We keep getting asked for murals in shops, school halls and hotel lobbies, and painters are slow and booked out. I want a wall mural printer: it runs along the floor in front of a standing wall, and one person works it from a touch screen on the machine. One set-up should cover a picture 4.8 m wide and 1.7 m high, starting no more than 420 mm above the floor. We've settled on a UV inkjet head that lays a 25 mm band at 0.8 m/s. Its body is 35.8 x 31.8 mm, with screws on 54 x 30 mm. It needs five colours, 250 ml of each on board, about 1.5 kg of ink. Nobody should see seams between bands from a metre away.

It travels in a van with two people. Taken down, nothing may be longer than 2.3 m or fail to pass an 800 mm door, and the whole kit stays under 140 kg. Ceilings are 3.3 m or more. Floors can be out by 15 mm along the run, and the wall can wander by 80 mm in all without the head touching it. Power is an ordinary 230 V socket, about 350 W while printing. People will bump into it, so it has to take 150 N at 1.5 m height without going over. The operator needs an emergency stop, and nothing may drop when the power goes.

We'd build 200 a year, and I'd like parts and labour at about 7,000 euros. We're an ordinary machine builder: machining, sheet metal, welding, painting and electronics assembly in house or nearby, and the usual subcontractors for castings, mouldings, extrusions, gears and plating. Catalogue parts are fine wherever they save money.

The designer's answer:

**Which way should the head run?**

The head wants 0.8 m/s, and something has to reverse at the end of every band. If the bands run along the wall, the whole machine reverses: about 77 kg, or ½ x 77 x 0.8² = 25 J each time, with a tall mast whipping on top. If they run upright, only the ink carriage reverses. I allow 10 kg for it with ink, head and its share of the cables: 3.2 J. So the carriage prints upright bands and the base steps 25 mm sideways between them.

That gives three slides: travel along a floor track, lift up a mast, and a short gap slide toward the wall.

**A track that fits in a van**

A 4.8 m picture plus the machine's own width needs about 6 m of track. I split it into four sections of 1.5 m, each a ladder of 40 x 40 slotted aluminium profile, 600 mm wide to pass the door. Six castors per section level it, with 20 mm of stem to screw out. Dowels line up the rail joints.

Ground linear rails would guide better, but 12 m of them on the floor and nearly 5 m on the mast don't suit a 7,000 euro machine. The profile's own slots can be the track. Turned acetal V wheels on 698 ball bearings run in the outer slots, and plain rollers on the rail's flat top carry the weight. The V wheels bear on both rails with only 0.03 mm of preload, so the cross members' ends must hold the gauge; how far it may vary before the wheels bind or come loose has to be worked out.

The V wheels also hold the base down. A push of 150 N at 1.5 m, along the track, makes 207 N·m about the rail tops. The wheel blocks stand only 270 mm apart that way, and 207 / 0.27 = 770 N is more than the weight on either pair, so loose rollers would lift.

For the drive, a 6 m belt would have to be threaded and tensioned at every site, and a friction wheel would slip and show seams. A rack splits with the track. At module 1.25, 382 teeth make 1,500.1 mm, so the pitch carries on across a joint, which is set with a short counter rack. The racks lie in grooves milled across the cross members.

A 1.9 N·m closed-loop stepper drives a 24-tooth pinion through a 10:1 planetary gearbox. At 1.2 N·m running, 1.2 x 10 x 0.9 / 0.015 gives about 720 N. A brisk step at 2 m/s² needs 77 x 2 = 154 N plus rolling drag. A wheel behind the rack takes the pinion's thrust, up to 1,100 x tan 20° = 400 N.

**Base and mast**

The base is a 360 x 640 mm aluminium plate, 9.5 mm thick, cut by laser, with two 25.4 mm square steel ribs under it. The ribs are notched over the rack, which leaves 11 mm of steel. A push toward the wall puts 150 x 1.34 / 0.26 = 770 N on the near upright. That is about 99 N·m at the notch, or 190 MPa in one rib if the plate helps not at all. In a bar this thick S235 yields at 225, and the mast's own weight can use up part of that margin. So the ribs are S355, which yields at 345: 345 / 190 = 1.8 times the stress. The plate does help, but I want to see it pushed.

The mast is two uprights 260 mm apart, tied across and braced behind. In one piece they would be 2.44 m long, over the van limit, so they are spliced at 1,450 mm with steel bars in the slots. The braces are the longest pieces at 2.08 m.

**Lifting at 0.8 m/s**

A screw 2 m long would whip at this speed, and a rack up the mast would put the motor on the carriage. I use a 15 mm wide toothed belt between the uprights, with the servo at the foot. A 3:1 belt stage turns an 18-tooth pulley of 14.3 mm radius.

- Needed: 10 kg x (9.8 + 3) m/s² = 128 N.
- Available: 1.27 x 3 x 0.9 / 0.0143 = about 240 N continuous and 700 N at peak.
- Motor speed at 0.8 m/s: about 1,600 of its 3,000 rpm.

An encoder on the pulley shaft times the drops, so stretch in the short belt doesn't shift the print. The servo's power-off brake has to hold 98 x 0.0143 / 3 = 0.47 N·m. Rubber buffers end the stroke, and inductive sensors trip 30 mm before them.

**Ink, head and lamp**

An 8 mm aluminium plate is the carriage's backbone. It carries the wheel bars, the gap slide and a folded aluminium housing for four tanks and the head electronics. The white tank hangs outside on the wall end, with a stirrer. A deck with a felt pad lies between the tanks and the electronics.

The head box slides on a 12 mm profile rail, which is short enough to afford here. A small stepper pulls it by a 6 mm belt with 0.28 x 0.95 / 0.0064 = about 42 N. Two ultrasonic sensors watch the wall.

The LED lamp hangs 129 mm below the nozzles, so each pass must run that far beyond the picture's top. It is set half a band toward the printed side. On the way up it cures both the band being laid and the one laid on the way down.

Two cables climb through a drag chain of 63 mm radius: 9 diameters for the 7 mm power cable and 10.5 for the 6 mm data cable. They are to be rated for 7.5 and 10.

**The kiosk**

At 200 a year a moulded cabinet would carry its tooling for a long time. This one is 1.5 mm steel, laser cut, folded, welded and powder coated, with a 3 mm floor bolted to the base plate. It holds the screen, supplies, drivers and main board. Two multipole plugs free the base and carriage wiring for transport.

The stop button opens a safety relay beside the breaker. One of the relay's contacts drops a contactor ahead of the servo driver and travel supply, applies the brake and cuts the lamp; another removes both drivers' enable. With the button wired straight to these, one stuck contact could go unseen until the other failed too. The relay watches both of the button's contacts and the contactor, and won't close again while one of them is stuck.

**Putting it up and looking after it**

Lay and level the track, roll the base on from the end, then fit the end buffers. Run the carriage onto the lower uprights, which end at 1,450 mm, so that nobody lifts 10 kg over the mast's top from a ladder. Then splice the mast, fit the top beam, tension the belt, hook on the chain and fit the braces. The kiosk goes on last. Ten screws free the carriage cover, because no cable or tube passes through it.

**Check against the brief**

- Picture width 4.8 m: met, 5.37 m between the travel sensors.
- Height 1.7 m: met, about 1.89 m cured, or 1.79 m if only the part at full speed counts.
- Lower edge 420 mm: to be tested. It is at about 370 mm, or 390 with the castors fully out, but only if the head also prints while the carriage speeds up, over the first 0.8² / (2 x 3) = 0.107 m. The encoder times the drops there too.
- Head speed 0.8 m/s and the given head: met.
- Ink: met, five tanks of 250 ml.
- Seams: to be tested. The 0.2 mm backlash is taken up by always stepping the same way.
- Longest piece 2.3 m: met, 2.08 m. Door: met, 640 mm over the base.
- Mass 140 kg: I estimate 125 kg with the ribs and the thick kiosk floor, and the catch, guards, light shield and barrier or presence sensor come on top; to be weighed.
- Ceiling 3.3 m: met, 2.78 m with the carriage at the top and less while it goes on.
- Floor 15 mm: met, 20 mm. Wall 80 mm: met for stroke, 89 mm between the gap sensors; control of the gap is to be tested.
- 230 V: met. 350 W: an estimate, to be measured.
- Push: to be tested. With the castors swivelled inward, the kit's weight resists with about 125 x 9.8 x 0.25 = 306 N·m against 225, and the notched rib yields at 1.8 times its stress.
- Stop button: fitted. Nothing drops: not shown while both belts are whole, because the brake's rated torque isn't in the model yet and must exceed the 0.47 N·m above; missed if one fails, because there is no separate catch. The carriage must get one that grips an upright when it runs down too fast, whichever belt has failed. Its trip speed, its grip on the slotted profile and its room on the carriage have to be worked out; it adds to the 10 kg and has to be drop-tested.
- 7,000 euros: not costed. Slots as guides, laser-cut sheet and catalogue drives serve it.
- 200 a year: no piece needs a mould; the wheel blocks need one extrusion die.

Some weak spots are left, and the first can't stay. The lift belt is open, and a pulley and the travel pinion are within a finger's reach, so guarding is missed. Fixed guards must enclose all three, with slots only for the belt's clamp and the rack; room must first be made for them, because the belt lies against the carriage plate and the pinion runs only 2 mm above the cross members. How far each has to move is still to be worked out. Nothing keeps people away from the running carriage or the lamp's stray UV either: a barrier or presence sensor and a light shield must be added. The kiosk door's sheet can take a small set at the lower hinge if it is forced past its stop, so it needs a check strap or a stiffer hinge corner. The nozzles are wiped and capped by hand. The chain's radius, the cable ratings and the mains inlet's cut-out must be checked against the parts ordered.

I haven't yet put the catch, the guards, the barrier or presence sensor, the light shield, the door's strap or stiffer corner, or the carriage's new place in the assembly order into the model below, which still lowers the carriage over the finished mast. On the lower uprights the chain hangs only 15 mm from the carriage plate, and how it keeps clear when the lift starts from there has to be worked out first. I won't release it for building until all of these are in.

design.py (build123d, millimetres) builds the pieces and their assembly, and ends with product, the parts list, where each made piece names the folder of its shop programs. Its other words: bodies: what moves as one, the first standing still; joins: how the copies of a body hold; joints: a tree, each at 0 in the pose drawn; stops: copies that meet at the end of a range; loops: pins that close a linkage; couples: gears, screws, belts and cables; cables: drawn only; order: each copy with the way it comes from, and how far; show: about six seconds of the product at work; bends: pressed aside as the other moves; yearly: how many are made in a year; spec: the ratings, loads, sizes and flows of such a product; drives: what moves each axis; tools: tool points with their payload; unit: two parts of one bought reducer or screw. Part 1 of 5:

FILE: design.py
"""Vertical wall mural printer: floor track, rolling base, braced mast, ink carriage, head box and operator's kiosk.

x runs along the wall, y toward it, z up. The kiosk's left side is x = 0, the face of its door y = 0.
"""
import math
from collections import defaultdict
from contextlib import contextmanager

from build123d import *


# ---------------------------------------------------------------- stock and standards
SHEET, SHEET_HEAVY = 1.52, 1.9
PLATE_3, PLATE_5, PLATE_6, PLATE_8, PLATE_10, PLATE_13 = 3.04, 4.76, 6.35, 7.94, 9.53, 12.7
PITCH = {3: 0.5, 4: 0.7, 5: 0.8, 6: 1, 8: 1.25, 12: 1}
CORE = {3: 2.5, 4: 3.3, 5: 4.2, 6: 5, 8: 6.8, 12: 11}
CLEAR = {3: 3.4, 4: 4.5, 5: 5.5, 6: 6.6, 8: 9}
CLINCH = {3: (4.2, 6.3, 1.5), 4: (5.4, 7.9, 2), 5: (6.4, 8.7, 2)}  # self-clinching nut: hole, body, height
STANDOFF = {3: 4.2, 5: 7.1}
LEAD_IN, EDGE_BREAK, SLIP, COUNTERBORE = 0.4, 0.3, 0.02, (11, 6.5)
KEYS = {12: (4, 2.5, 7.8), 14: (5, 3, 9.3)}  # DIN 6885, by shaft: key, depth of its seat, from the axis to the hub's keyway
SHAFT_D = 14
KEY, _, KEYWAY_TO = KEYS[SHAFT_D]

# 40-series profile, slot 8
PROFILE, SLOT, SLOT_BEVEL, LIP = 40, 8.2, 1.5, 4
SLOT_ROOM, SLOT_WALL, SLOT_DEPTH = 20, 8.6, 13.8
CORNER_HOLE, CORNER_AT = 7, 15
SLOT_NUT, SLOT_NUT_DEPTH, BALL_R, BALL_AT = 16, 12.5, 1.5, 6
HALF = PROFILE / 2
BAR_LENGTH, BAR_WIDTH, BAR_HOLES = 180, 15.875, (-70, -22, 22, 70)
BRACKET, BRACKET_WIDTH, BRACKET_WALL, BRACKET_HOLE = 40, 35, 5, 24
BUFFER_D, BUFFER_HEIGHT, BUFFER_STUD = 20, 15, 15

# ---------------------------------------------------------------- track
MODULE, PRESSURE_ANGLE, BACKLASH, RACK_TEETH, PINION_TEETH = 1.25, 20, 0.2, 382, 24  # on one flank
TOOTH = math.pi * MODULE
SECTION = RACK_TEETH * TOOTH  # whole teeth, so that the pitch carries on across a joint
SECTIONS = 4
TRACK_START = 790 - 2 * SECTION
TRACK_END = TRACK_START + SECTIONS * SECTION
CASTOR_HEIGHT, CASTOR_WHEEL, CASTOR_TRAIL, CASTOR_IN, CASTOR_STEM, STEM_HOLE = 80, 52, 18, 150, 33, 8.5
CASTORS_AT = (CASTOR_IN, SECTION / 2, SECTION - CASTOR_IN)
DOWEL_D, DOWEL, DOWEL_SEATS, DOWEL_DEPTH = 8, 40, (8.1, 7.98), 24  # ISO 2338; it slips into a rail's start, and is pressed into its end
RAIL_Y, RAIL_Z = (55, 615), CASTOR_HEIGHT + HALF
RAIL_TOP = RAIL_Z + HALF
CROSS_LENGTH, CROSS_AT = RAIL_Y[1] - RAIL_Y[0] - PROFILE, (HALF, SECTION / 2, SECTION - HALF)
RACK, RACK_Y, RACK_HOLE = 15.875, 360, 6.5
RACK_SEAT, RACK_SUNK, RACK_SHORT = RACK_Y - RAIL_Y[0] - HALF, 1, 0.2
PINION_R = MODULE * PINION_TEETH / 2

# ---------------------------------------------------------------- guide wheels, each on a 698 bearing (8 x 19 x 6)
WHEEL_D, WHEEL_WIDTH, WHEEL_TREAD, WHEEL_LIP = 28, 11, 5.4, 16.5
ROLLER_D, ROLLER_TREAD, ROLLER_IN = 25, 9, 12  # the plain rollers run that far inside the rail's middle
WHEEL_BEARING = (8, 11.5, 19, 6)  # bore, between the rings, outside, width
COLLAR_D, COLLAR, SPIGOT, BUSH_BORE, SLEEVE_HOLE = 11, 5, 5.8, 5.1, 10.2
ECCENTRIC, ECCENTRIC_COLLAR, ECCENTRIC_FLATS = 0.6, 6.5, (9, 4)
SPIGOT_D, SPACER_D = WHEEL_BEARING[0] - 0.01, SLEEVE_HOLE - 0.05
# The bearing is pressed in, and snaps behind a barb that keeps it when the acetal is warm.
WHEEL_SEAT, WHEEL_BARB, BARB_RAMP = WHEEL_BEARING[2] - 0.08, WHEEL_BEARING[2] - 0.6, 0.6
WHEEL_MID = COLLAR + WHEEL_BEARING[3] / 2
# From the profile's face to the axle, with the wheel's 45 degree flanks preloaded onto both bevels of the slot.
WHEEL_PRELOAD = 0.03
WHEEL_OFF = (WHEEL_D + WHEEL_TREAD - SLOT) / 2 - SLOT_BEVEL - WHEEL_PRELOAD

# ---------------------------------------------------------------- base
BASE_WIDTH, BASE_FRONT, BASE_BACK, DECK = 360, 15, 655, 160
UNDER = DECK - PLATE_10
BLOCK_LENGTH, BLOCK_LEG, BLOCK_CHEEKS, BLOCK_ROOF, BLOCK_RELIEF = 90, 18.5, (8, 6), 4.3, 12
BLOCK_OUT, BLOCK_HEIGHT, CHEEK_HEIGHT = RAIL_Y[0] - BASE_FRONT, UNDER - RAIL_Z - WHEEL_MID, UNDER - RAIL_TOP - 3
SIDE_WHEELS, LOAD_WHEELS, BLOCK_SCREWS = (-34, 0, 34), (-22, 22), (-17, 17)
BLOCK_X = (BLOCK_LENGTH / 2, BASE_WIDTH - BLOCK_LENGTH / 2)
SIDE_AXLE, LOAD_AXLE = HALF + WHEEL_OFF, UNDER - RAIL_TOP - ROLLER_D / 2 + WHEEL_PRELOAD
SLEEVE = COLLAR + BLOCK_CHEEKS[1] + 0.5
RIB, RIB_X, RIB_Y, RIB_NOTCH = 25.4, (146, 313), (85, 585), (22, 14.4)
RIB_SCREWS = (100, 160, 220, 280, 340, 395, 455, 515, 575)

# Travel drive: 57 mm stepper on a PLE060 gearbox (pilot 40, 4 x M5 on a 52 circle)
PINION_X, PINION_Y, GEAR_RATIO = 270, RACK_Y + RACK - MODULE + PINION_R, 10
PINION_Z, PINION_FACE, PINION_LENGTH, PINION_HUB, PINION_SET = RAIL_TOP + 2, 15, 32, 26, 24
GEARBOX_PILOT, GEARBOX_CIRCLE, GEARBOX_LENGTH, NEMA23 = 40, 52, 82, 47.14
GEAR_PLATE, GEAR_PLATE_CORNER, GEAR_PLATE_HOLES, MESH_TRAVEL, GEAR_WELL = (70, 92), 5, (44, 74), 4, 65
BACKUP_AT, BACKUP_Z, POST_D, POST_FLATS = (PINION_X, RACK_Y - WHEEL_D / 2 + WHEEL_PRELOAD), RAIL_TOP + 7.5, 16, (13, 8)
POST = UNDER - BACKUP_Z - WHEEL_BEARING[3] / 2
TRAVEL_LIMITS, HOME_SENSOR, HOME_GAP, BASE_EARTH = [(x, 298) for x in (22, BASE_WIDTH - 22)], 53, 2, (240, 317)

# ---------------------------------------------------------------- mast
MAST_X, UPRIGHT_Y, SPLICE_Z = 114, (345, 605), 1450
MAST_TOP = 2600
MAST_Y, MAST_SPAN, MAST_BACK = sum(UPRIGHT_Y) / 2, UPRIGHT_Y[1] - UPRIGHT_Y[0], MAST_X + HALF
FLAT_BAR, TIE_Z, TIE_HOLES, FOOT_THREAD = 38.1, (770, 1370, 1890), 20, 25
BRACE_LEAN, PIVOT_OUT, PIVOT_Z, BRACE_ABOVE = 5, 34, 2120, 108
BRACE_TO_PIVOT = (PIVOT_Z - DECK) / math.cos(math.radians(BRACE_LEAN))
BRACE_FOOT = MAST_BACK + PIVOT_OUT + BRACE_TO_PIVOT * math.sin(math.radians(BRACE_LEAN))
BRACE_BRACKET_X = BRACE_FOOT - BRACKET_HOLE * math.tan(math.radians(BRACE_LEAN))
DISC_R, DISC_SLOT_R, DISC_HOLES = 60, 49, 70
FLAG_Z, FLAG_LENGTH, FLAG_HEIGHT, FLAG_HOLES = 490, 150, 32, 17
DOG, DOG_SCREWS, OVERRUN = (80, 20), (52, 70), 30  # a limit sensor meets its dog that far before the buffer

# Lift drive: 5M belts, 6001 bearings (12 x 28 x 8), 60 mm servo flange (pilot 50, 4 x M5 on a 70 circle)
BELT_PITCH, BELT_WIDTH, SMALL_TEETH, LARGE_TEETH = 5, 15, 18, 54
BELT_BACK, BELT_LAND, BELT_TIP = 0.23, 0.114, 0.5  # from the pitch line, in pitches
SMALL_R = SMALL_TEETH * BELT_PITCH / math.tau
STAGE_CENTRES, LIFT_CENTRES, SHAFT_HEIGHT = 106.1, 2340, 50  # belts of 80 and 954 teeth
SHAFT_Z = DECK + SHAFT_HEIGHT
IDLER_Z = SHAFT_Z + LIFT_CENTRES
SHAFT_BEARING = (12, 17.1, 28, 8)
JOURNAL_D, PILLOW_SEAT = SHAFT_BEARING[0] + 0.01, SHAFT_BEARING[2] - 0.02  # m5 and N7
PULLEY_WIDTH, PULLEY_HUB, STAGE_Y = 20, 10, 427  # the large pulley overhangs its bearing, so that the short belt slips off
PILLOW_Y, PILLOW_WIDTH, PILLOW_HEIGHT, PILLOW_HOLES, PILLOW_LIP, PILLOW_CORNER = (461, 498), 50, 90, 34, 24.5, 2
SHAFT_SPAN, JOURNAL, STUB_D, STUB, KEY_LENGTH = PILLOW_Y[1] - PILLOW_Y[0], 10, 8, 40, 18
OVERHANG_D, OVERHANG = SHAFT_BEARING[0], PILLOW_Y[0] - STAGE_Y + PULLEY_WIDTH / 2
KEYS_AT = {OVERHANG_D: STAGE_Y + 3 - PILLOW_Y[0], SHAFT_D: MAST_Y + 3 - PILLOW_Y[0]}
SERVO_PLATE_Y, SERVO_REACH, SERVO_HEIGHT, SERVO_PLATE_HOLES, SERVO_PILOT, SERVO_CIRCLE = 439, (-72, 37), 98, 50, 50, 70
GUARD_REACH, GUARD_FRONT, GUARD_SKIRT, GUARD_HOLES = (-154, 22), 27, 97, (-58, 10)
BELT_SLOT, PULLEY_SKIRTS = (9, 20), (86, 54)
ENCODER_EARS, HOOD_Y, HOOD_SIZE, HOOD_FOOT = 42, 542, (80, 52, 72), 18
BEAM_Z, IDLER_GAP, IDLER_CHEEK, IDLER_HOLES, IDLER_TRAVEL, AXLE_D = IDLER_Z + 12, 24, (64, 54), 22, 12, 10
AXLE_LENGTH, AXLE_SLOT, TENSIONER_UP = IDLER_GAP + 2 * PLATE_10 + 4, AXLE_D + 0.1, 35

# ---------------------------------------------------------------- carriage
# Its datum: the carriage plate's outer face, the operator's end of the housing, the underside.
WHEEL_BAR, WHEEL_BAR_LENGTH, LIFT_WHEELS, WHEEL_BAR_SCREWS = 19.05, 134, (-55, 0, 55), (-28, 28)
CARRIAGE_X, CARRIAGE_Y, CARRIAGE_Z = MAST_X - WHEEL_MID - WHEEL_BAR - PLATE_8, 298, 1980
BELT_X = CARRIAGE_X + PLATE_8 + BELT_BACK * BELT_PITCH + SMALL_R
SERVO_X = BELT_X + STAGE_CENTRES
HOUSING_LENGTH, HOUSING_HEIGHT, HOUSING_THICK, HOUSING_BEND = 305, 365, 70, 5
BOX_WIDTH, BOX_HEIGHT = 175, 150
LIFT_LOW, LIFT_HIGH = DECK + PILLOW_HEIGHT + SHEET + BUFFER_HEIGHT, BEAM_Z - IDLER_CHEEK[1] / 2 - BUFFER_HEIGHT - BOX_HEIGHT
INSIDE, TANK_WALL = SHEET - BOX_WIDTH, HOUSING_THICK - BOX_WIDTH
END_GAP = SHEET + 0.3
PLATE_LENGTH, PLATE_HEIGHT, PLATE_MID = 510, BOX_HEIGHT - SHEET, 75
WHEEL_BAR_Y = (UPRIGHT_Y[0] - SIDE_AXLE - CARRIAGE_Y, UPRIGHT_Y[1] + SIDE_AXLE - CARRIAGE_Y)
CLAMP_Y, CLAMP_HOLES, CLAMP_TEETH = MAST_Y - CARRIAGE_Y, (24, 40), 14
HOUSING_MID = HOUSING_LENGTH / 2
TANK, TANK_PITCH, TANK_FLOOR, NECK_D, NECK, OUTLET_OFF, OUTLET = (50, 60, 106), 70, 257, 42, 22, 16, 14
TANK_X, TANK_Y = TANK_WALL - HOUSING_THICK / 2, [HOUSING_MID + (k - 1.5) * TANK_PITCH for k in range(4)]
WHITE_X, WHITE_Z, STRAP_Z = TANK_WALL - 16, 238, (275, 315)  # white ink tank
LUG, LUGS_APART, LUG_GAP, STIRRER, STIRRER_OFF = (10, 28), 38, 1.5, (24, 18), 8
SIGHT_SLOTS, SIGHT_PITCH, SIGHT_SLOT, SIGHT_Z = 7, 38, (54, 9), 311
VENTS, VENT_PITCH, VENT, VENT_Z = 28, 9, (56, 3), 52
COVER_ROWS, COVER_SPARES = (123, 245), [(38, 135), (165, 135), (284, 135), (22, 106), (165, 106)]
CHASSIS_SCREWS, END_SCREWS, FLOOR_SCREW_Z = (50, 135, 270), (25, 125), 13
COVER_RETURN, END_Y, END_TAB = 16, HOUSING_LENGTH - SHEET, 20
HOOD_TAB_SCREWS, FLOOR_TAB_SCREWS = [(TANK_WALL - 12, z) for z in (215, 350)], [(x, 12) for x in (-140, -36)]
INK_WAY, CABLE_WINDOW, WINDOW_R = (TANK_X, 186, 22, 30), (-103, 85, 90, 90), 8  # centre and size
DRIP_PAD = (60, 290, 3)
HEAD_BOARD, HEAD_BOARD_AT, BOARD_THICK, BOARD_LIFT = (180, 120), (-103, 198), 1.6, 10
LIFT_SENSOR, POINTER_Y, POINTER_UP, LEAD_HOLE = (417, 20), 345, 42, (222, 48)
LIFT_LIMITS = [(UPRIGHT_Y[0] - CARRIAGE_Y, z) for z in (36, 118)]

# Gap drive: MGN12H rail and block, 42 mm stepper (pilot 22, M3 on a 31 square), GT2 belt
GAP_STROKE, GUIDE_START, GUIDE_LENGTH, GUIDE_Z, GUIDE_HEIGHT, GUIDE_BLOCK = 100, 332, 170, 62, 13, 45.4
GUIDE_HOLES, GUIDE_BLOCK_HOLES = [10 + 25 * k for k in range(7)], 20
GAP_PITCH, GAP_TEETH, GAP_BELT_WIDTH, GAP_BELT_X = 2, 20, 6, -5.75
GAP_R = GAP_TEETH * GAP_PITCH / math.tau
GAP_MOTOR_Y, GAP_Z, GAP_CENTRES, NEMA17 = 247, 108, 242, 31
GAP_IDLER_SLOT, GAP_TENSION, SLIDE_Y = (GAP_MOTOR_Y + GAP_CENTRES - 1, GAP_Z), 8, 422
GAP_STOPS = [(SLIDE_Y + side * (GAP_STROKE / 2 + GUIDE_BLOCK / 2 + 5), GUIDE_Z + 12.5) for side in (-1, 1)]
GAP_LIMITS = [(SLIDE_Y + side * (GAP_STROKE / 2 + 2), GUIDE_Z - 32) for side in (-1, 1)]

# ---------------------------------------------------------------- head box
# Its datum: the slide plate's face on the guide block, the rear of the box, its underside.
HEAD_WIDTH, HEAD_DEPTH, HEAD_HEIGHT, HEAD_DROP, HEAD_BLOCK_Y, HEAD_TAB, HEAD_RETURN = 156, 130, 148, 8, -10, 33, 48
FACE_Y = HEAD_DEPTH - PLATE_6
NOZZLE_X, NOZZLE_Z, NOZZLE_WINDOW, NOZZLE_HOLES, NOZZLE_GUARD = -98, 74, (36, 32), (54, 30), (76, 58)
GUARD_SCREWS, NOZZLE_RECESS = 46, 0.8
FACE_SCREWS, HEAD_ROOF_SCREWS, HEAD_SIDE_SCREWS, HEAD_REAR_SCREW = (24, 74, 124), (-135, -78, -21), (16, 132), 14
HEAD_VENTS, HEAD_VENT = 10, (92, 3)
SENSOR_D, SENSOR_UP, SENSOR_BRACKET, SENSOR_HOLES, SENSOR_FOOT = 18, 32, (44, 48, 26), 34, 18
SENSOR_X = {"upper": NOZZLE_X, "lower": -34}  # each has 30 free round its axis, all the way to the wall
SWATH, LAMP, LAMP_WINDOW = 25, (62, 34), (56, 18)
LAMP_X = NOZZLE_X - SWATH / 2  # on the way up it cures the swath being printed and the one laid on the way down
LAMP_Y, LAMP_DROP, LAMP_HANGER, LAMP_EARS, LAMP_HOLES = 78, 38, (50, 30), 74, 26
GAP_CLAMP, GAP_CLAMP_Y, GAP_CLAMP_SLOT, GAP_CLAMP_HOLES = (11.5, 22, 22), -18, 3.4, 14
GAP_CLAMP_Z = HEAD_DROP + GAP_Z + GAP_R - BELT_LAND * GAP_PITCH  # the floor of its slot, under the belt's lands
GAP_CLAMP_UNDER, GAP_CLAMP_UP, GAP_CLAMP_BACK, GAP_PAD = 7, 9.5, 3.5, 7
GAP_GROOVE, GAP_GROOVES = 1.4, [((k - 5.5) * GAP_PITCH, -0.2) for k in range(12)]
GAP_DOG = (HEAD_BLOCK_Y, HEAD_DROP + GUIDE_Z - 19)  # a steel screw head that passes 1 over the limit sensors

# ---------------------------------------------------------------- drag chain 18 x 25, R63
LINKS, LINK, LINK_HEIGHT, LINK_WIDTH, CHAIN_R, CHAIN_BELLY = 41, 33, 23, 37, 63, 95
LINK_STOP = math.degrees(2 * math.asin(LINK / 2 / CHAIN_R))
CHAIN_Y, CHAIN_TOP, CHAIN_SEAT, CHAIN_DROP = 386.5, 1372, 14, 16
CHAIN_X = MAST_BACK - PLATE_6 - CHAIN_SEAT
LOOM_X, LOOM_APART, LOOM = CHAIN_X + 46, 10, {"data": 6, "power": 7}  # the two cables that rise behind the mast
# The moving end stands two bend radii from the fixed one
CHAIN_ENTRY = (CHAIN_X - 2 * CHAIN_R - CARRIAGE_X, CHAIN_Y - CARRIAGE_Y)
CHAIN_WELL = 80
RELIEF_OUT, RELIEF_FOOT, RELIEF_AT = LOOM_X - MAST_BACK - PLATE_6, 3.5, (CHAIN_ENTRY[1], 68)  # a cable clamp at each end
PILLAR, PILLAR_FLATS, PILLAR_STUD, PILLAR_THREAD = 70, 8, 8, 10  # two of them hold the carriage's clamp over the chain's end
CHAIN_EARS, HANGER, HANGER_HOLES = 38, (36, 90), (16, CHAIN_TOP + 2 * LINK - 7 - TIE_Z[1])

# ---------------------------------------------------------------- kiosk
# Its datum: the middle of the door's face, on the base plate.
KIOSK_WIDTH, KIOSK_DEPTH, KIOSK_HEIGHT = 360, 280, 1150
SIDE = KIOSK_WIDTH / 2
CHEEK_R, CHEEK_THICK, FASCIA_Z, LEDGE_Z, LEDGE_DEPTH, SCREEN_LEAN = 190, 15, 803, 850, 62, 27
ROOF_Y = LEDGE_DEPTH + (KIOSK_HEIGHT - LEDGE_Z) * math.tan(math.radians(SCREEN_LEAN))
FRAME_Y, FRAME_WIDTH, SILL = 16, 30, 90
BEZEL, COMPUTER, SCREEN_UP, VESA, YOKE = (300, 242, 3), (278, 222, 46), 179, 75, (298, 286)
DOOR_WIDTH, DOOR_Z, DOOR_DEPTH = 356, (72, 800), 12
HINGE_X, HINGE_Y, HINGE_Z, HINGE_FOOT, HINGE_HOLES = 171.5, 6.5, (170, 700), -16, 26
LOCK_X, LOCK_Z, LOCK_CUT, LOCK_HOLES, LOCK_BARREL = -130, 427, (21, 56), 72, 14
TONGUE, TONGUE_RAMP = (32, 16, 3), (5, 2)
BUMPER, BUMPER_X, BUMPERS_APART = (12, 16), -163, 400  # the shut door squeezes them by 1.5
STOP_AT, BUTTON_AT, INLET_AT, INLET_HOLES, INLET_DEPTH = (98, 812), (205, 820), (140, 42), 40, 40
MAIN_SWITCH_AT, MAIN_SWITCH_DEPTH = (140, 50), 36
SHELF_Y, SHELF_Z, SHELF, SHELF_RIM, SHELF_HOLES, MAT = 130, 837, (122, 220), (42, 12), (-90, 0, 90), 3
FAN_AT, FAN_HOLES, SOCKETS_AT, SOCKET_CUT, SOCKET_HOLES = (110, 130), 71.5, ((215, 130), (225, 960)), (35, 82), (32, 103)
HATCH_Z, HATCH, HATCH_LAP, HATCH_VENT, HATCH_VENT_PITCH, HATCH_VENTS = 935, (220, 200), 20, (56, 4), (12, 70), (15, 2)
KIOSK_BOLTS = [(x, y) for x in (-160, 160) for y in (42, 250)]  # in the corners, where the walls stiffen the floor
EARTH_STUD, DOOR_STUD, STUD_FLANGE, DISPLAY = (-100, 60), (135, 240), 1.2, (246, 184.5)
PANEL, PANEL_Z, PANEL_HOLES, PANEL_LIFT = (290, 660), 440, (260, 630), 12  # equipment plate and all on it
DIN_Z, DIN_LENGTH, DIN_HOLES = -255, 250, 230
SUPPLY_AT, SUPPLY_HOLES = ((-72, -60), (72, -60)), (50, 150)
SERVO_DRIVER_AT, SERVO_DRIVER_HOLES, STEP_DRIVER_AT, STEP_DRIVER_HOLES = (-108, 200), 160, (-50, 200), 112
MAIN_BOARD, MAIN_BOARD_AT = (150, 170), (60, 165)
RESISTOR, RESISTOR_AT, RESISTOR_HOLES = (135, 40, 20), (20, 302), 152

# ---------------------------------------------------------------- screws and plugs, from the middle of their board
MAIN_BOARD_SCREWS = [(u, v) for u in (-70, 0, 70) for v in (-80, 0, 80) if u or v]
HEAD_BOARD_SCREWS = [(u, v) for u in (-85, 0, 85) for v in (-55, 55)]
MAIN_PLUGS = {"supply": (-54, -75), "coil": (-35, -77), "fan": (-18, -77), "base": (27, -77), "stepper": (-67, -50), "servo": (-67, -22),
              "stop": (-50, 75), "usb": (-28, 74), "head data": (22, 77), "head power": (50, 75)}
HEAD_PLUGS = {"power": (-79, -28), "data": (-81, 14), "top limit": (-68, -52), "bottom limit": (-54, -52), "motor": (-25, -52),
              "near limit": (14, -52), "far limit": (28, -52), "home": (42, -52), "pointer": (62, -52), "ribbon": (81, -14),
              "upper sensor": (82, 38), "lower sensor": (82, 23), "lamp": (-64, 51), "stirrer": (-14, 52)}

X, Y, Z = Vector(1, 0, 0), Vector(0, 1, 0), Vector(0, 0, 1)
CUT = Mode.SUBTRACT
# The screen's plane, with z out of the glass.
SCREEN = Plane(Pos(0, LEDGE_DEPTH, LEDGE_Z) * Rot(90 - SCREEN_LEAN, 0, 0) * Pos(0, SCREEN_UP, 0))


# ================================================================ sketches and features
def grid(across, up, centre=(0, 0)):
    """The corners of a hole pattern; two points if one of its sizes is 0."""
    return sorted({(centre[0] + i * across / 2, centre[1] + j * up / 2) for i in (-1, 1) for j in (-1, 1)})


def bolt_circle(diameter, centre=(0, 0)):
    return grid(diameter / math.sqrt(2), diameter / math.sqrt(2), centre)


def outline(corners):
    """A closed outline through (u, v) or (u, v, corner radius)."""
    with BuildSketch(mode=Mode.PRIVATE) as sketch:
        Polygon(*[corner[:2] for corner in corners], align=None)
        for u, v, *radius in corners:
            if radius:
                fillet(sketch.vertices().sort_by_distance((u, v, 0))[0], radius[0])
    return sketch.sketch


def folded(path, thickness=SHEET, radius=None):
    """The section of a folded sheet. The metal lies to the left of the path; radius is the inside bend radius."""
    radius = radius or thickness
    points = [Vector(point) for point in path]
    normals = [Z.cross((b - a).normalized()) for a, b in zip(points, points[1:])]
    near, far = [], []
    for point, before, after in zip(points, normals[:1] + normals, normals + normals[-1:]):
        other = point + (before + after) * (thickness / (1 + before.dot(after)))
        turn = before.cross(after).Z
        radii = [(), ()] if abs(turn) < 1e-9 else [(radius + thickness,), (radius,)][:: 1 if turn > 0 else -1]
        near.append((point.X, point.Y, *radii[0]))
        far.append((other.X, other.Y, *radii[1]))
    return outline(near + far[::-1])


def circles(points, diameter):
    with BuildSketch(mode=Mode.PRIVATE) as sketch:
        with Locations(*points):
            Circle(diameter / 2)
    return sketch.sketch


def slots(points, length, width, angle=90):
    with BuildSketch(mode=Mode.PRIVATE) as sketch:
        with Locations(*points):
            SlotOverall(length, width, rotation=angle)
    return sketch.sketch


def panes(points, width, height, radius=0):
    with BuildSketch(mode=Mode.PRIVATE) as sketch:
        with Locations(*points):
            RectangleRounded(width, height, radius) if radius else Rectangle(width, height)
    return sketch.sketch


def pane(width, height, radius=0):
    return panes([(0, 0)], width, height, radius)


def disc(diameter):
    return circles([(0, 0)], diameter)


def hexagon(flats):
    with BuildSketch(mode=Mode.PRIVATE) as sketch:
        RegularPolygon(flats / 2, 6, major_radius=False)
    return sketch.sketch


def prism(axis, sketch, start, end, mode=Mode.ADD):
    """Extrudes a sketch along an axis, from start to end. The sketch is in (y, z) for "x", (x, z) for "y", (x, y) for "z"."""
    plane, way = {"x": (Plane.YZ, X), "y": (Plane.XZ, Y), "z": (Plane.XY, Z)}[axis]
    extrude(Pos(way * start) * plane.location * sketch, end - start, dir=way, mode=mode)


def block(xs, ys, zs, mode=Mode.ADD):
    with Locations([tuple(sum(span) / 2 for span in (xs, ys, zs))]):
        Box(*(abs(b - a) for a, b in (xs, ys, zs)), mode=mode)


def holes(axis, points, diameter, start, end):
    prism(axis, circles(points, diameter), start, end, CUT)


def blind_threads(axis, points, size, start, depth):
    """Tapped holes from the face at start; the core hole runs on by three pitches."""
    holes(axis, points, size, start, start + depth)
    holes(axis, points, CORE[size], start, start + depth + math.copysign(3 * PITCH[size], depth))


def turned(corners, mode=Mode.ADD):
    """Revolves an outline of (radius, z) about z."""
    revolve(Plane.XZ * outline(corners), Axis.Z, mode=mode)


def cut_edges(sheet):
    """The edges of a sheet piece's outline, windows and slots, on both its faces. Round holes are left out: what they take covers them."""
    beside = defaultdict(list)
    for face in sheet.faces():
        for edge in face.edges():
            beside[edge].append(face)
    skin, edges = list(sheet.faces().sort_by(SortBy.AREA)[-2:]), []
    for face in skin:
        for edge in face.edges().filter_by(lambda edge: not edge.is_closed):
            other = next(neighbour for neighbour in beside[edge] if neighbour != face)
            if face.normal_at(edge @ 0.5).dot(other.normal_at(edge @ 0.5)) < 0.5:
                edges.append(edge)
            elif other not in skin:
                skin.append(other)
    return edges


# ================================================================ profiles and track
def profile_section():
    mouth, room, floor = SLOT / 2, SLOT_ROOM / 2, SLOT_ROOM / 2 - (SLOT_DEPTH - SLOT_WALL)
    flank = [(HALF, mouth + SLOT_BEVEL), (HALF - SLOT_BEVEL, mouth), (HALF - LIP, mouth), (HALF - LIP, room), (HALF - SLOT_WALL, room),
             (HALF - SLOT_DEPTH, floor)]
    with BuildSketch(mode=Mode.PRIVATE) as sketch:
        RectangleRounded(PROFILE, PROFILE, SLOT_BEVEL)
        with PolarLocations(0, 4):
            Polygon(*flank, *[(u, -v) for u, v in reversed(flank)], align=None, mode=CUT)
        with GridLocations(2 * CORNER_AT, 2 * CORNER_AT, 2, 2):
            Circle(CORNER_HOLE / 2, mode=CUT)
        Circle(CORE[8] / 2, mode=CUT)
    return sketch.sketch


def sawn_edges(profile):
    """The edges of both ends of a profile that lies along z."""
    faces = profile.faces().sort_by(Axis.Z)
    return [edge for end in (faces[0], faces[-1]) for edge in end.edges()]


def make_track_rail():
    """The castors' stems pass through its core, and a dowel in each end lines it up with the next rail"""
    with BuildPart() as rail:
        extrude(profile_section(), SECTION)
        chamfer(sawn_edges(rail), EDGE_BREAK)  # broken by brushing
        holes("y", [(0, z) for z in CASTORS_AT], STEM_HOLE, -HALF, HALF - SLOT_WALL)
        for seat, end in zip(DOWEL_SEATS, (Plane((0, 0, 0), z_dir=-Z), Plane.XY.offset(SECTION))):
            with Locations(end):
                CounterSinkHole(seat / 2, seat / 2 + LEAD_IN, DOWEL_DEPTH, 90)
    return rail.part


def make_cross_member():
    """Its ends set the gauge, and the groove across its top sets the rack's distance from the rails"""
    with BuildPart() as member:
        extrude(profile_section(), CROSS_LENGTH)
        block((-HALF, HALF), (-HALF, RACK_SUNK - HALF), (RACK_SEAT - SLIP, RACK_SEAT + RACK + SLIP), CUT)
    return member.part


def make_rack():
    """Teeth toward the wall. Its ends stand short, so that the pitch across a joint is set with a counter rack"""
    slope = math.tan(math.radians(PRESSURE_ANGLE))
    wide, narrow, root = TOOTH / 4 + MODULE * slope, TOOTH / 4 - 1.25 * MODULE * slope, RACK - 2.25 * MODULE
    tooth = [(narrow, root), (wide, RACK), (TOOTH - wide, RACK), (TOOTH - narrow, root)]
    teeth = [(k * TOOTH + x, y) for k in range(RACK_TEETH) for x, y in tooth]
    start, end = RACK_SHORT, SECTION - RACK_SHORT
    with BuildPart() as rack:
        extrude(Face(Wire.make_polygon([(start, 0), (end, 0), (end, root), *reversed(teeth), (start, root)])), RACK, dir=Z)
        holes("z", [(x, RACK_HOLE) for x in CROSS_AT], CLEAR[5], 0, RACK)
    return rack.part


def make_joining_bar():
    with BuildPart() as bar:
        extrude(pane(BAR_LENGTH, BAR_WIDTH), -PLATE_6)
        holes("z", [(x, 0) for x in BAR_HOLES], 6, 0, -PLATE_6)
    return bar.part


# ================================================================ guide wheels
def wheel_outline(diameter, tread):
    side, shoulder = WHEEL_WIDTH / 2, WHEEL_BEARING[3] / 2
    seat, barb, lip, edge = WHEEL_SEAT / 2, WHEEL_BARB / 2, WHEEL_LIP / 2, (diameter + tread) / 2 - side
    return [(lip, -side), (edge, -side), (diameter / 2, -tread / 2), (diameter / 2, tread / 2), (edge, side), (seat + LEAD_IN, side),
            (barb, shoulder + 2 * BARB_RAMP), (barb, shoulder + BARB_RAMP), (seat, shoulder), (seat, -shoulder), (lip, -shoulder)]


def make_guide_wheel():
    with BuildPart() as wheel:
        turned(wheel_outline(WHEEL_D, WHEEL_TREAD))
    return wheel.part


def make_load_roller():
    """Carries the machine on the flat of the rail, and leaves the guiding to the side wheels"""
    with BuildPart() as roller:
        turned(wheel_outline(ROLLER_D, ROLLER_TREAD))
    return roller.part


def bush_outline(collar):
    seat, end = SPIGOT_D / 2, collar + SPIGOT
    return [(0, 0), (COLLAR_D / 2, 0), (COLLAR_D / 2, collar), (seat, collar), (seat, end - 0.3), (seat - 0.3, end), (0, end)]


def make_wheel_bush():
    with BuildPart() as bush:
        turned(bush_outline(COLLAR))
        Hole(BUSH_BORE / 2)
    return bush.part


def make_eccentric_bush():
    """Its flats stand outside the wheel, where a 9 mm spanner turns it to set the preload"""
    across, height = ECCENTRIC_FLATS
    with BuildPart() as bush:
        turned(bush_outline(ECCENTRIC_COLLAR))
        with Locations((ECCENTRIC, 0)):
            Hole(BUSH_BORE / 2)
        prism("z", panes(grid(0, across + 2), COLLAR_D, 2), 0, height, CUT)
    return bush.part


def make_backup_post():
    """Holds a wheel on the back of the rack against the pinion's thrust; a 13 mm spanner sets it"""
    across, height = POST_FLATS
    with BuildPart() as post:
        turned(bush_outline(POST))
        extrude(disc(POST_D), POST - COLLAR)
        with Locations((ECCENTRIC, 0)):
            Hole(BUSH_BORE / 2)
        prism("z", panes(grid(0, across + 4), POST_D, 4), POST - COLLAR - height, POST - COLLAR, CUT)
    return post.part


def make_wheel_spacer():
    with BuildPart() as spacer:
        extrude(disc(SPACER_D), COLLAR)
        Hole(BUSH_BORE / 2)
    return spacer.part


def make_axle_sleeve():
    """Slides in the wheel block's inner cheek, so that the axle screw clamps the bearing and doesn't bend the cheek"""
    with BuildPart() as sleeve:
        extrude(disc(SPACER_D), SLEEVE)
        Hole(BUSH_BORE / 2)
    return sleeve.part


# ================================================================ base and its drives
def cheek_faces():
    return [ROLLER_IN + y for y in (-WHEEL_MID - BLOCK_CHEEKS[0], -WHEEL_MID, WHEEL_MID, WHEEL_MID + BLOCK_CHEEKS[1])]


def wheel_block_section():
    """The leg carries the side wheels, the two cheeks the load rollers."""
    leg, (outer, left, right, inner) = BLOCK_LEG - BLOCK_OUT, cheek_faces()
    return outline([
        (-BLOCK_OUT, 0), (-BLOCK_OUT, -BLOCK_HEIGHT, 1), (leg, -BLOCK_HEIGHT, 1), (leg, -BLOCK_RELIEF, 2), (outer, -BLOCK_RELIEF, 2),
        (outer, -CHEEK_HEIGHT, 1), (left, -CHEEK_HEIGHT, 1), (left, -BLOCK_ROOF, 3), (right, -BLOCK_ROOF, 3),
        (right, -CHEEK_HEIGHT, 1), (inner, -CHEEK_HEIGHT, 1), (inner, 0)])


def make_wheel_block():
    axles = [(x, -LOAD_AXLE) for x in LOAD_WHEELS]
    with BuildPart() as truck:
        prism("x", wheel_block_section(), -BLOCK_LENGTH / 2, BLOCK_LENGTH / 2)
        blind_threads("z", [(x, -SIDE_AXLE) for x in SIDE_WHEELS], 5, -BLOCK_HEIGHT, 12)
        blind_threads("z", [(x, -SIDE_AXLE) for x in BLOCK_SCREWS], 5, 0, -13)
        holes("y", axles, 5, *cheek_faces()[:2])
        holes("y", axles, SLEEVE_HOLE, *cheek_faces()[2:])
    return truck.part


def rib_screws():
    return [(x, y) for x in RIB_X for y in RIB_SCREWS]


def block_screws():
    return [(x + dx, y) for x in BLOCK_X for dx in BLOCK_SCREWS for y in (RAIL_Y[0] - SIDE_AXLE, RAIL_Y[1] + SIDE_AXLE)]


def pillow_screws():
    return grid(PILLOW_HOLES, SHAFT_SPAN + PLATE_13, (BELT_X, sum(PILLOW_Y) / 2))


def servo_plate_screws():
    return grid(SERVO_PLATE_HOLES, 0, (SERVO_X, SERVO_PLATE_Y + PLATE_13 / 2))


def make_base_plate():
    brackets = [(MAST_BACK + BRACKET_HOLE, y) for y in UPRIGHT_Y] + grid(0, MAST_SPAN - PROFILE - 2 * BRACKET_HOLE, (BRACE_BRACKET_X, MAST_Y))
    through = (0, -PLATE_10)
    with BuildPart() as plate:
        prism("z", panes([(BASE_WIDTH / 2, (BASE_FRONT + BASE_BACK) / 2)], BASE_WIDTH, BASE_BACK - BASE_FRONT, 2), *through)
        # This well leaves room under the chain's loop at the bottom of the stroke
        prism("z", panes([(CHAIN_X - CHAIN_R, CHAIN_Y)], CHAIN_WELL, LINK_WIDTH + 5, 4), *through, CUT)
        holes("z", [(PINION_X, PINION_Y)], GEAR_WELL, *through)
        holes("z", grid(*GEAR_PLATE_HOLES, (PINION_X, PINION_Y)) + brackets, 6, *through)
        holes("z", [(SIDE + x, y) for x, y in KIOSK_BOLTS], 8, *through)
        holes("z", [(BELT_X + x, HOOD_Y + y) for x, y in hood_screws()], 4, *through)
        holes("z", [BACKUP_AT, BASE_EARTH], 5, *through)
        holes("z", TRAVEL_LIMITS, 12, *through)
        holes("z", [(MAST_X, y) for y in UPRIGHT_Y], CLEAR[8], *through)
        holes("z", pillow_screws(), CLEAR[6], *through)
        prism("z", slots(servo_plate_screws(), 13, 7, 0), *through, CUT)
        with Locations(*block_screws(), *rib_screws()):
            CounterSinkHole(CLEAR[5] / 2, 5.6, counter_sink_angle=90)
    return plate.part


def make_base_rib():
    """Stiffens the base plate from rail to rail under the mast and the braces; its notch clears the rack"""
    width, depth = RIB_NOTCH
    with BuildPart() as rib:
        block(RIB_Y, (-RIB / 2, RIB / 2), (0, -RIB))
        prism("y", panes([(RACK_Y + RACK / 2, -RIB)], width, 2 * depth), -RIB / 2, RIB / 2, CUT)
        blind_threads("z", [(x, 0) for x in RIB_SCREWS], 5, 0, -13)
    return rib.part


def make_gearbox_plate():
    """Its slots set the pinion's mesh"""
    with BuildPart() as plate:
        extrude(pane(*GEAR_PLATE, GEAR_PLATE_CORNER), PLATE_6)
        Hole(GEARBOX_PILOT / 2)
        chamfer(plate.faces().sort_by(Axis.Z)[-1].inner_wires()[0].edges(), LEAD_IN)
        holes("z", bolt_circle(GEARBOX_CIRCLE), CLEAR[5], 0, PLATE_6)
        prism("z", slots(grid(*GEAR_PLATE_HOLES), CLEAR[6] + MESH_TRAVEL, CLEAR[6]), 0, PLATE_6, CUT)
    return plate.part


def pinion_section():
    angle = math.radians(PRESSURE_ANGLE)
    base, root, tip = PINION_R * math.cos(angle), PINION_R - 1.25 * MODULE, PINION_R + MODULE

    def flank(radius, tooth, side):
        roll = math.acos(min(base / radius, 1))
        half = (TOOTH / 2 - BACKLASH) / (2 * PINION_R) + math.tan(angle) - angle - math.tan(roll) + roll
        turn = tooth * math.tau / PINION_TEETH + side * half
        return radius * math.cos(turn), radius * math.sin(turn)

    with BuildSketch(mode=Mode.PRIVATE) as sketch:
        with BuildLine():
            for k in range(PINION_TEETH):
                for side in (-1, 1):
                    Line(flank(root, k, side), flank(base, k, side))
                    Spline(*[flank(base + (tip - base) * i / 4, k, side) for i in range(5)])
                RadiusArc(flank(tip, k, -1), flank(tip, k, 1), -tip)
                RadiusArc(flank(root, k, 1), flank(root, k + 1, -1), -root)
        make_face()
    return sketch.sketch


def make_pinion():
    """Keyed to the gearbox"""
    with BuildPart() as pinion:
        prism("z", pinion_section(), 0, PINION_FACE)
        prism("z", disc(PINION_HUB), PINION_FACE, PINION_LENGTH)
        Hole(SHAFT_D / 2)
        chamfer(pinion.edges().group_by(Axis.Z)[-1], LEAD_IN)
        block((0, KEYWAY_TO), (-KEY / 2, KEY / 2), (0, PINION_LENGTH), CUT)
        holes("y", [(0, PINION_SET)], 5, 0, PINION_HUB / 2)
    return pinion.part


def make_bearing_block():
    """The bearing goes in from y = 0"""
    half, top = PILLOW_WIDTH / 2, PILLOW_HEIGHT - SHAFT_HEIGHT
    with BuildPart() as pillow:
        prism("y", outline([(-half, -SHAFT_HEIGHT), (half, -SHAFT_HEIGHT), (half, top, PILLOW_CORNER), (-half, top, PILLOW_CORNER)]), 0, PLATE_13)
        holes("y", [(0, 0)], PILLOW_SEAT, 0, SHAFT_BEARING[3])
        chamfer(pillow.faces().sort_by(Axis.Y)[0].inner_wires()[0].edges(), LEAD_IN)
        holes("y", [(0, 0)], PILLOW_LIP, 0, PLATE_13)
        holes("y", grid(ENCODER_EARS, 0), 3, 0, PLATE_13)
        blind_threads("z", grid(PILLOW_HOLES, 0, (0, PLATE_13 / 2)), 6, -SHAFT_HEIGHT, 14)
        blind_threads("z", grid(PILLOW_HOLES, 0, (0, PLATE_13 / 2)), 6, top, -16)
    return pillow.part


def make_lift_shaft():
    """z = 0 is the shoulder on the operator's side"""
    journal, body, stub, end = JOURNAL_D / 2, (SHAFT_D - SLIP) / 2, (STUB_D - SLIP) / 2, SHAFT_SPAN + JOURNAL
    seat = (OVERHANG_D - SLIP) / 2
    with BuildPart() as shaft:
        turned([(0, -OVERHANG), (seat - LEAD_IN, -OVERHANG), (seat, LEAD_IN - OVERHANG), (seat, -JOURNAL - 1), (journal, -JOURNAL), (journal, 0),
                (body, 0), (body, SHAFT_SPAN), (journal, SHAFT_SPAN), (journal, end - LEAD_IN), (journal - LEAD_IN, end), (stub, end),
                (stub, end + STUB - LEAD_IN), (stub - LEAD_IN, end + STUB), (0, end + STUB)])
        for size, z in KEYS_AT.items():
            key, depth, _ = KEYS[size]
            prism("x", slots([(0, z)], KEY_LENGTH, key), size / 2 - depth, size / 2, CUT)
    return shaft.part


def make_servo_plate():
    """Slides on the base to tension the short belt, and closes the back of its cover"""
    with BuildPart() as plate:
        block(SERVO_REACH, (0, PLATE_13), (-SHAFT_HEIGHT, SERVO_HEIGHT - SHAFT_HEIGHT))
        holes("y", [(0, 0)], SERVO_PILOT, 0, PLATE_13)
        chamfer(plate.faces().sort_by(Axis.Y)[-1].inner_wires()[0].edges(), LEAD_IN)
        holes("y", bolt_circle(SERVO_CIRCLE), 5, 0, PLATE_13)
        blind_threads("z", grid(SERVO_PLATE_HOLES, 0, (0, PLATE_13 / 2)), 6, -SHAFT_HEIGHT, 13)
        blind_threads("z", [(x, PLATE_13 / 2) for x in GUARD_HOLES], 4, SERVO_HEIGHT - SHAFT_HEIGHT, -8)
    return plate.part


def make_drive_cover():
    """Covers the short belt and its pulleys from above, from the front and at both ends"""
    relief = 2 * SHEET + 0.3
    with BuildPart() as cover:
        prism("x", folded([(PLATE_13, SHEET), (-GUARD_FRONT, SHEET), (-GUARD_FRONT, -GUARD_SKIRT)]), GUARD_REACH[0] + relief, GUARD_REACH[1] - relief)
        ends = [(GUARD_REACH[1], -GUARD_SKIRT), (GUARD_REACH[1], SHEET), (GUARD_REACH[0], SHEET), (GUARD_REACH[0], -GUARD_SKIRT)]
        prism("y", folded(ends), relief - GUARD_FRONT, -0.5)
        block((GUARD_REACH[0], SERVO_REACH[0]), (-0.5, PLATE_13), (0, SHEET), CUT)
        block((GUARD_REACH[1], GUARD_REACH[1] - relief - 1), (-0.5, 1.5), (0, SHEET), CUT)
        holes("z", [(x, PLATE_13 / 2) for x in GUARD_HOLES], CLEAR[4], 0, SHEET)
    return cover.part

def make_pulley_guard():
    """Lies on both bearing blocks; the lift belt runs through its slots"""
    wall, half, (outer, inner) = PILLOW_WIDTH / 2 + 0.5, SHAFT_SPAN / 2 + PLATE_13, PULLEY_SKIRTS
    with BuildPart() as guard:
        prism("y", folded([(-wall, -outer), (-wall, 0), (wall, 0), (wall, -inner)]), -half, half)
        prism("z", panes(grid(2 * SMALL_R - 1, 0, (0, MAST_Y - sum(PILLOW_Y) / 2)), *BELT_SLOT, 2), 0, SHEET, CUT)
        holes("z", grid(PILLOW_HOLES, SHAFT_SPAN + PLATE_13), CLEAR[6], 0, SHEET)
    return guard.part


def make_encoder_cover():
    width, length, height = HOOD_SIZE
    wall, foot = width / 2, width / 2 + HOOD_FOOT
    with BuildPart() as cover:
        prism("y", folded([(-foot, 0), (-wall, 0), (-wall, height), (wall, height), (wall, 0)]), -length / 2, length / 2)
        holes("z", hood_screws(), CLEAR[4], 0, SHEET)
    return cover.part


def hood_screws():
    return grid(0, HOOD_SIZE[1] - 20, (-HOOD_SIZE[0] / 2 - 11, 0))


# ================================================================ mast
def make_lower_upright():
    with BuildPart() as upright:
        extrude(profile_section(), SPLICE_Z - DECK)
        chamfer(sawn_edges(upright), EDGE_BREAK)  # broken by brushing
        holes("z", [(0, 0)], 8, 0, FOOT_THREAD)
    return upright.part


def make_upper_upright():
    with BuildPart() as upright:
        extrude(profile_section(), MAST_TOP - SPLICE_Z)
        chamfer(sawn_edges(upright), EDGE_BREAK)  # broken by brushing
    return upright.part


def make_brace():
    with BuildPart() as brace:
        prism("z", profile_section(), -HALF, BRACE_TO_PIVOT + BRACE_ABOVE)
        chamfer(sawn_edges(brace), EDGE_BREAK)  # broken by brushing
        split(bisect_by=Plane.XY.rotated((0, BRACE_LEAN, 0)))
    return brace.part


def make_cross_tie():
    with BuildPart() as tie:
        extrude(pane(MAST_SPAN + PROFILE, FLAT_BAR), PLATE_6)
        holes("z", grid(MAST_SPAN, TIE_HOLES), CLEAR[6], 0, PLATE_6)
        holes("z", grid(0, TIE_HOLES, (CHAIN_Y - MAST_Y, 0)), CLEAR[5], 0, PLATE_6)  # for the chain hanger
    return tie.part


def make_top_beam():
    """Carries the idler"""
    with BuildPart() as beam:
        extrude(pane(MAST_SPAN + PROFILE, FLAT_BAR), PLATE_10)
        holes("z", grid(MAST_SPAN, TIE_HOLES), CLEAR[6], 0, PLATE_10)
        holes("z", grid(IDLER_GAP + PLATE_10, IDLER_HOLES), CLEAR[5], 0, PLATE_10)
    return beam.part


def make_idler_bracket():
    """A nut on the screw from above draws the axle up its slot; the lift's upper buffer hangs below"""
    reach, height = IDLER_CHEEK
    axle = (BELT_X - MAST_BACK, IDLER_Z - BEAM_Z)
    with BuildPart() as bracket:
        prism("y", outline([(0, -height / 2), (0, height / 2), (-reach, height / 2, 4), (-reach, -height / 2, 4)]), -PLATE_10 / 2, PLATE_10 / 2)
        prism("y", slots([axle], AXLE_SLOT + IDLER_TRAVEL, AXLE_SLOT), -PLATE_10 / 2, PLATE_10 / 2, CUT)
        holes("z", [(axle[0], 0)], CLEAR[4], axle[1], height / 2)
        blind_threads("x", grid(0, IDLER_HOLES), 5, 0, -13)
        blind_threads("z", [(CARRIAGE_X - MAST_BACK, 0)], 6, -height / 2, BUFFER_STUD + 2)
    return bracket.part


def make_idler_axle():
    with BuildPart() as axle:
        Cylinder((AXLE_D - SLIP) / 2, AXLE_LENGTH)
        chamfer(axle.edges().filter_by(GeomType.CIRCLE), LEAD_IN)
        holes("x", grid(0, IDLER_GAP + PLATE_10), 4, -AXLE_D / 2, AXLE_D / 2)
    return axle.part


def make_hinge_disc():
    """The flange lies on the upright, x = 0, and the disc on the brace, y = 0."""
    reach, swing = PIVOT_OUT + DISC_R, 90 + BRACE_LEAN
    with BuildPart() as hinge:
        prism("z", folded([(0, PROFILE - 4), (0, -PLATE_3), (PIVOT_OUT, -PLATE_3)], PLATE_3), -DISC_R, DISC_R)
        with BuildSketch(Plane.XZ):
            with BuildLine():
                rim = ThreePointArc((PIVOT_OUT, -DISC_R), (reach, 0), (PIVOT_OUT, DISC_R))
                Line(rim @ 1, rim @ 0)
            make_face()
        extrude(amount=PLATE_3)
        with BuildSketch(Plane.XZ):
            with BuildLine(mode=Mode.PRIVATE):
                way = CenterArc((PIVOT_OUT, 0), DISC_SLOT_R, -swing, 2 * swing)
            SlotArc(way, CLEAR[6])
        extrude(amount=PLATE_3, mode=CUT)
        holes("y", [(PIVOT_OUT, 0)], CLEAR[6], 0, -PLATE_3)
        holes("x", grid(0, DISC_HOLES, (HALF, 0)), CLEAR[6], 0, PLATE_3)
    return hinge.part


def make_home_flag():
    """One marks the lift's zero. Two more mark the track's ends, so far in that carriage and shelf stop short of them"""
    with BuildPart() as flag:
        extrude(panes([(FLAG_LENGTH / 2 - HALF, 0)], FLAG_LENGTH, FLAG_HEIGHT, 5), PLATE_3)
        holes("z", grid(0, FLAG_HOLES), CLEAR[6], 0, PLATE_3)
    return flag.part


def make_limit_dog():
    """Marks an end of the lift; x = 0 is the edge that the sensor meets"""
    with BuildPart() as dog:
        extrude(panes([(DOG[0] / 2, 0)], *DOG, 3), PLATE_5)
        with Locations(*[(x, 0, PLATE_5) for x in DOG_SCREWS]):
            CounterSinkHole(CLEAR[5] / 2, 5.6, counter_sink_angle=90)
    return dog.part


def make_chain_hanger():
    width, height = HANGER
    with BuildPart() as hanger:
        extrude(panes([(0, (height - FLAT_BAR) / 2)], width, height, 3), PLATE_6)
        holes("z", grid(0, TIE_HOLES), 5, 0, PLATE_6)
        holes("z", grid(HANGER_HOLES[0], 0, (0, HANGER_HOLES[1])), 4, 0, PLATE_6)
    return hanger.part


# ================================================================ carriage
def wheel_bar_screws():
    return [(y, PLATE_MID + z) for y in WHEEL_BAR_Y for z in WHEEL_BAR_SCREWS]


def make_carriage_plate():
    through = (0, PLATE_8)
    with BuildPart() as plate:
        prism("x", outline([(SHEET, 0), (PLATE_LENGTH, 0, 10), (PLATE_LENGTH, PLATE_HEIGHT, 10), (SHEET, PLATE_HEIGHT)]), *through)
        holes("x", [(GAP_MOTOR_Y, GAP_Z)], 22.5, *through)
        holes("x", [LEAD_HOLE], 14, *through)
        holes("x", grid(NEMA17, NEMA17, (GAP_MOTOR_Y, GAP_Z)), CLEAR[3], *through)
        prism("x", slots([GAP_IDLER_SLOT], GAP_TENSION + CLEAR[3], CLEAR[3], 0), *through, CUT)
        holes("x", wheel_bar_screws(), 6, *through)
        holes("x", GAP_STOPS, 6, *through)
        holes("x", grid(0, TIE_HOLES, RELIEF_AT), 5, *through)
        holes("x", grid(*CLAMP_HOLES, (CLAMP_Y, PLATE_MID)) + [(y, FLOOR_SCREW_Z) for y in CHASSIS_SCREWS], 4, *through)
        holes("x", [(GUIDE_START + y, GUIDE_Z) for y in GUIDE_HOLES] + GAP_LIMITS, 3, *through)
        holes("x", [LIFT_SENSOR, *LIFT_LIMITS], 12, *through)
        blind_threads("z", [(PLATE_8 / 2, y) for y in (*CHASSIS_SCREWS, POINTER_Y)], 4, PLATE_HEIGHT, -10)
        blind_threads("y", [(PLATE_8 / 2, z) for z in END_SCREWS], 3, SHEET, 8)
    return plate.part


def make_wheel_bar():
    with BuildPart() as bar:
        extrude(pane(WHEEL_BAR_LENGTH, WHEEL_BAR), WHEEL_BAR)
        blind_threads("z", [(x, 0) for x in LIFT_WHEELS], 5, WHEEL_BAR, -12)
        holes("z", [(x, 0) for x in WHEEL_BAR_SCREWS], CLEAR[6], 0, WHEEL_BAR)
        holes("z", [(x, 0) for x in WHEEL_BAR_SCREWS], COUNTERBORE[0], WHEEL_BAR - COUNTERBORE[1], WHEEL_BAR)
    return bar.part


def make_carriage_cover(brushed=True):
    """No cable or tube passes through it, so ten screws free it."""
    face = (-BOX_WIDTH, INSIDE)
    with BuildPart() as cover:
        prism("z", folded([(COVER_RETURN - BOX_WIDTH, HOUSING_LENGTH), (-BOX_WIDTH, HOUSING_LENGTH), (-BOX_WIDTH, 0), (PLATE_8, 0)],
                          radius=HOUSING_BEND), 0, HOUSING_HEIGHT)
        prism("y", outline([(TANK_WALL, BOX_HEIGHT, 1), (PROFILE, BOX_HEIGHT), (PROFILE, HOUSING_HEIGHT), (TANK_WALL, HOUSING_HEIGHT)]), 0, SHEET,
              CUT)
        with BuildSketch(Plane.YZ.offset(-BOX_WIDTH)):
            with Locations((HOUSING_MID, SIGHT_Z)), GridLocations(SIGHT_PITCH, 0, SIGHT_SLOTS, 1):
                SlotOverall(*SIGHT_SLOT, rotation=90)
            with Locations((HOUSING_MID, VENT_Z)), GridLocations(VENT_PITCH, 0, VENTS, 1):
                SlotOverall(*VENT, rotation=90)
        extrude(amount=SHEET, mode=CUT)
        holes("x", [(y, z) for y in TANK_Y for z in COVER_ROWS], CLEAR[4], *face)
        holes("x", COVER_SPARES, CLEAR[3], *face)
        holes("y", [(PLATE_8 / 2, z) for z in END_SCREWS], CLEAR[3], 0, SHEET)
        if brushed:
            chamfer(cut_edges(cover), EDGE_BREAK)  # broken by brushing
    return cover.part


def make_carriage_end(brushed=True):
    """Faces the wall: windows for leads and ink tubes, notches for the gap belt, two lugs under the white tank, slits for its straps"""
    left, step, wall = COVER_RETURN - BOX_WIDTH + 0.5, WHITE_X + TANK[0] / 2 + 6, (END_Y, HOUSING_LENGTH)
    (width, reach), under, root = LUG, WHITE_Z - SHEET, WHITE_Z - 2 * SHEET - LUG_GAP
    with BuildPart() as end:
        prism("y", outline([(left, 0), (-0.5, 0), (-0.5, BOX_HEIGHT), (step, BOX_HEIGHT, 1), (step, HOUSING_HEIGHT, 4), (left, HOUSING_HEIGHT)]),
              *wall)
        for window in (CABLE_WINDOW, INK_WAY):
            prism("y", panes([window[:2]], *window[2:], WINDOW_R), *wall, CUT)
        prism("y", panes([(0, GAP_Z), (0, LIFT_SENSOR[1])], 28, 24, 3), *wall, CUT)
        prism("y", panes([p for z in STRAP_Z for p in grid(TANK[0] + 1.2, 0, (WHITE_X, z))], 2.4, 6), *wall, CUT)
        for x, _ in grid(LUGS_APART, 0, (WHITE_X, 0)):
            block((x - width / 2 - LUG_GAP, x + width / 2 + LUG_GAP), wall, (root, WHITE_Z + reach), CUT)
            prism("x", folded([(HOUSING_LENGTH, root), (HOUSING_LENGTH, under), (HOUSING_LENGTH + reach, under)]), x - width / 2, x + width / 2)
        holes("y", HOOD_TAB_SCREWS + FLOOR_TAB_SCREWS, CLEAR[4], *wall)
        if brushed:
            chamfer(cut_edges(end), EDGE_BREAK)  # broken by brushing
    return end.part


def housing_plan():
    """The room inside the cover, seen from above."""
    corner = HOUSING_BEND + 0.5
    return outline([(INSIDE, END_GAP, corner), (PLATE_8, END_GAP), (PLATE_8, HOUSING_LENGTH - END_GAP), (INSIDE, HOUSING_LENGTH - END_GAP, corner)])


def head_board_holes():
    return [(HEAD_BOARD_AT[0] - v, HEAD_BOARD_AT[1] + u) for u, v in HEAD_BOARD_SCREWS]


def make_carriage_floor(brushed=True):
    root, left, right = END_Y - 2 * SHEET - 1, FLOOR_TAB_SCREWS[0][0] - 10, FLOOR_TAB_SCREWS[1][0] + 10
    with BuildPart() as floor:
        prism("y", folded([(INSIDE, 0), (0, 0), (0, FLOOR_SCREW_Z + 8)]), END_GAP, HOUSING_LENGTH - END_GAP)
        prism("z", housing_plan(), 0, BOX_HEIGHT, Mode.INTERSECT)
        block((left - 2, right + 2), (root, HOUSING_LENGTH), (0, SHEET), CUT)
        prism("x", folded([(root, 0), (END_Y, 0), (END_Y, END_TAB)]), left, right)
        holes("y", FLOOR_TAB_SCREWS, CLINCH[4][0], END_Y - SHEET, END_Y)
        holes("x", [(y, FLOOR_SCREW_Z) for y in CHASSIS_SCREWS], CLEAR[4], 0, -SHEET)
        prism("z", panes([CHAIN_ENTRY], 20, 27, 3), 0, SHEET, CUT)
        holes("z", grid(CHAIN_EARS, 0, CHAIN_ENTRY), CLEAR[4], 0, SHEET)
        holes("z", head_board_holes(), STANDOFF[3], 0, SHEET)
        if brushed:
            chamfer(cut_edges(floor), EDGE_BREAK)  # broken by brushing
    return floor.part


def tank_wall_screws():
    return [(TANK_WALL + 11, y) for y in CHASSIS_SCREWS]


def make_carriage_deck(brushed=True):
    """Roof of the lower box. It has no opening under the tanks, and all its edges lie beyond the board."""
    edge = INSIDE + 8
    with BuildPart() as deck:
        block((edge, PLATE_8), (END_GAP, HOUSING_LENGTH - END_GAP), (PLATE_HEIGHT, BOX_HEIGHT))
        prism("y", folded([(edge, BOX_HEIGHT), (INSIDE, BOX_HEIGHT), (INSIDE, COVER_ROWS[0] - 9)]), 10, HOUSING_LENGTH - 10)
        holes("x", [(y, COVER_ROWS[0]) for y in TANK_Y], CLINCH[4][0], INSIDE, INSIDE + SHEET)
        holes("z", [(PLATE_8 / 2, y) for y in CHASSIS_SCREWS], CLEAR[4], PLATE_HEIGHT, BOX_HEIGHT)
        holes("z", tank_wall_screws(), CLINCH[4][0], PLATE_HEIGHT, BOX_HEIGHT)
        if brushed:
            chamfer(cut_edges(deck), EDGE_BREAK)  # broken by brushing
    return deck.part
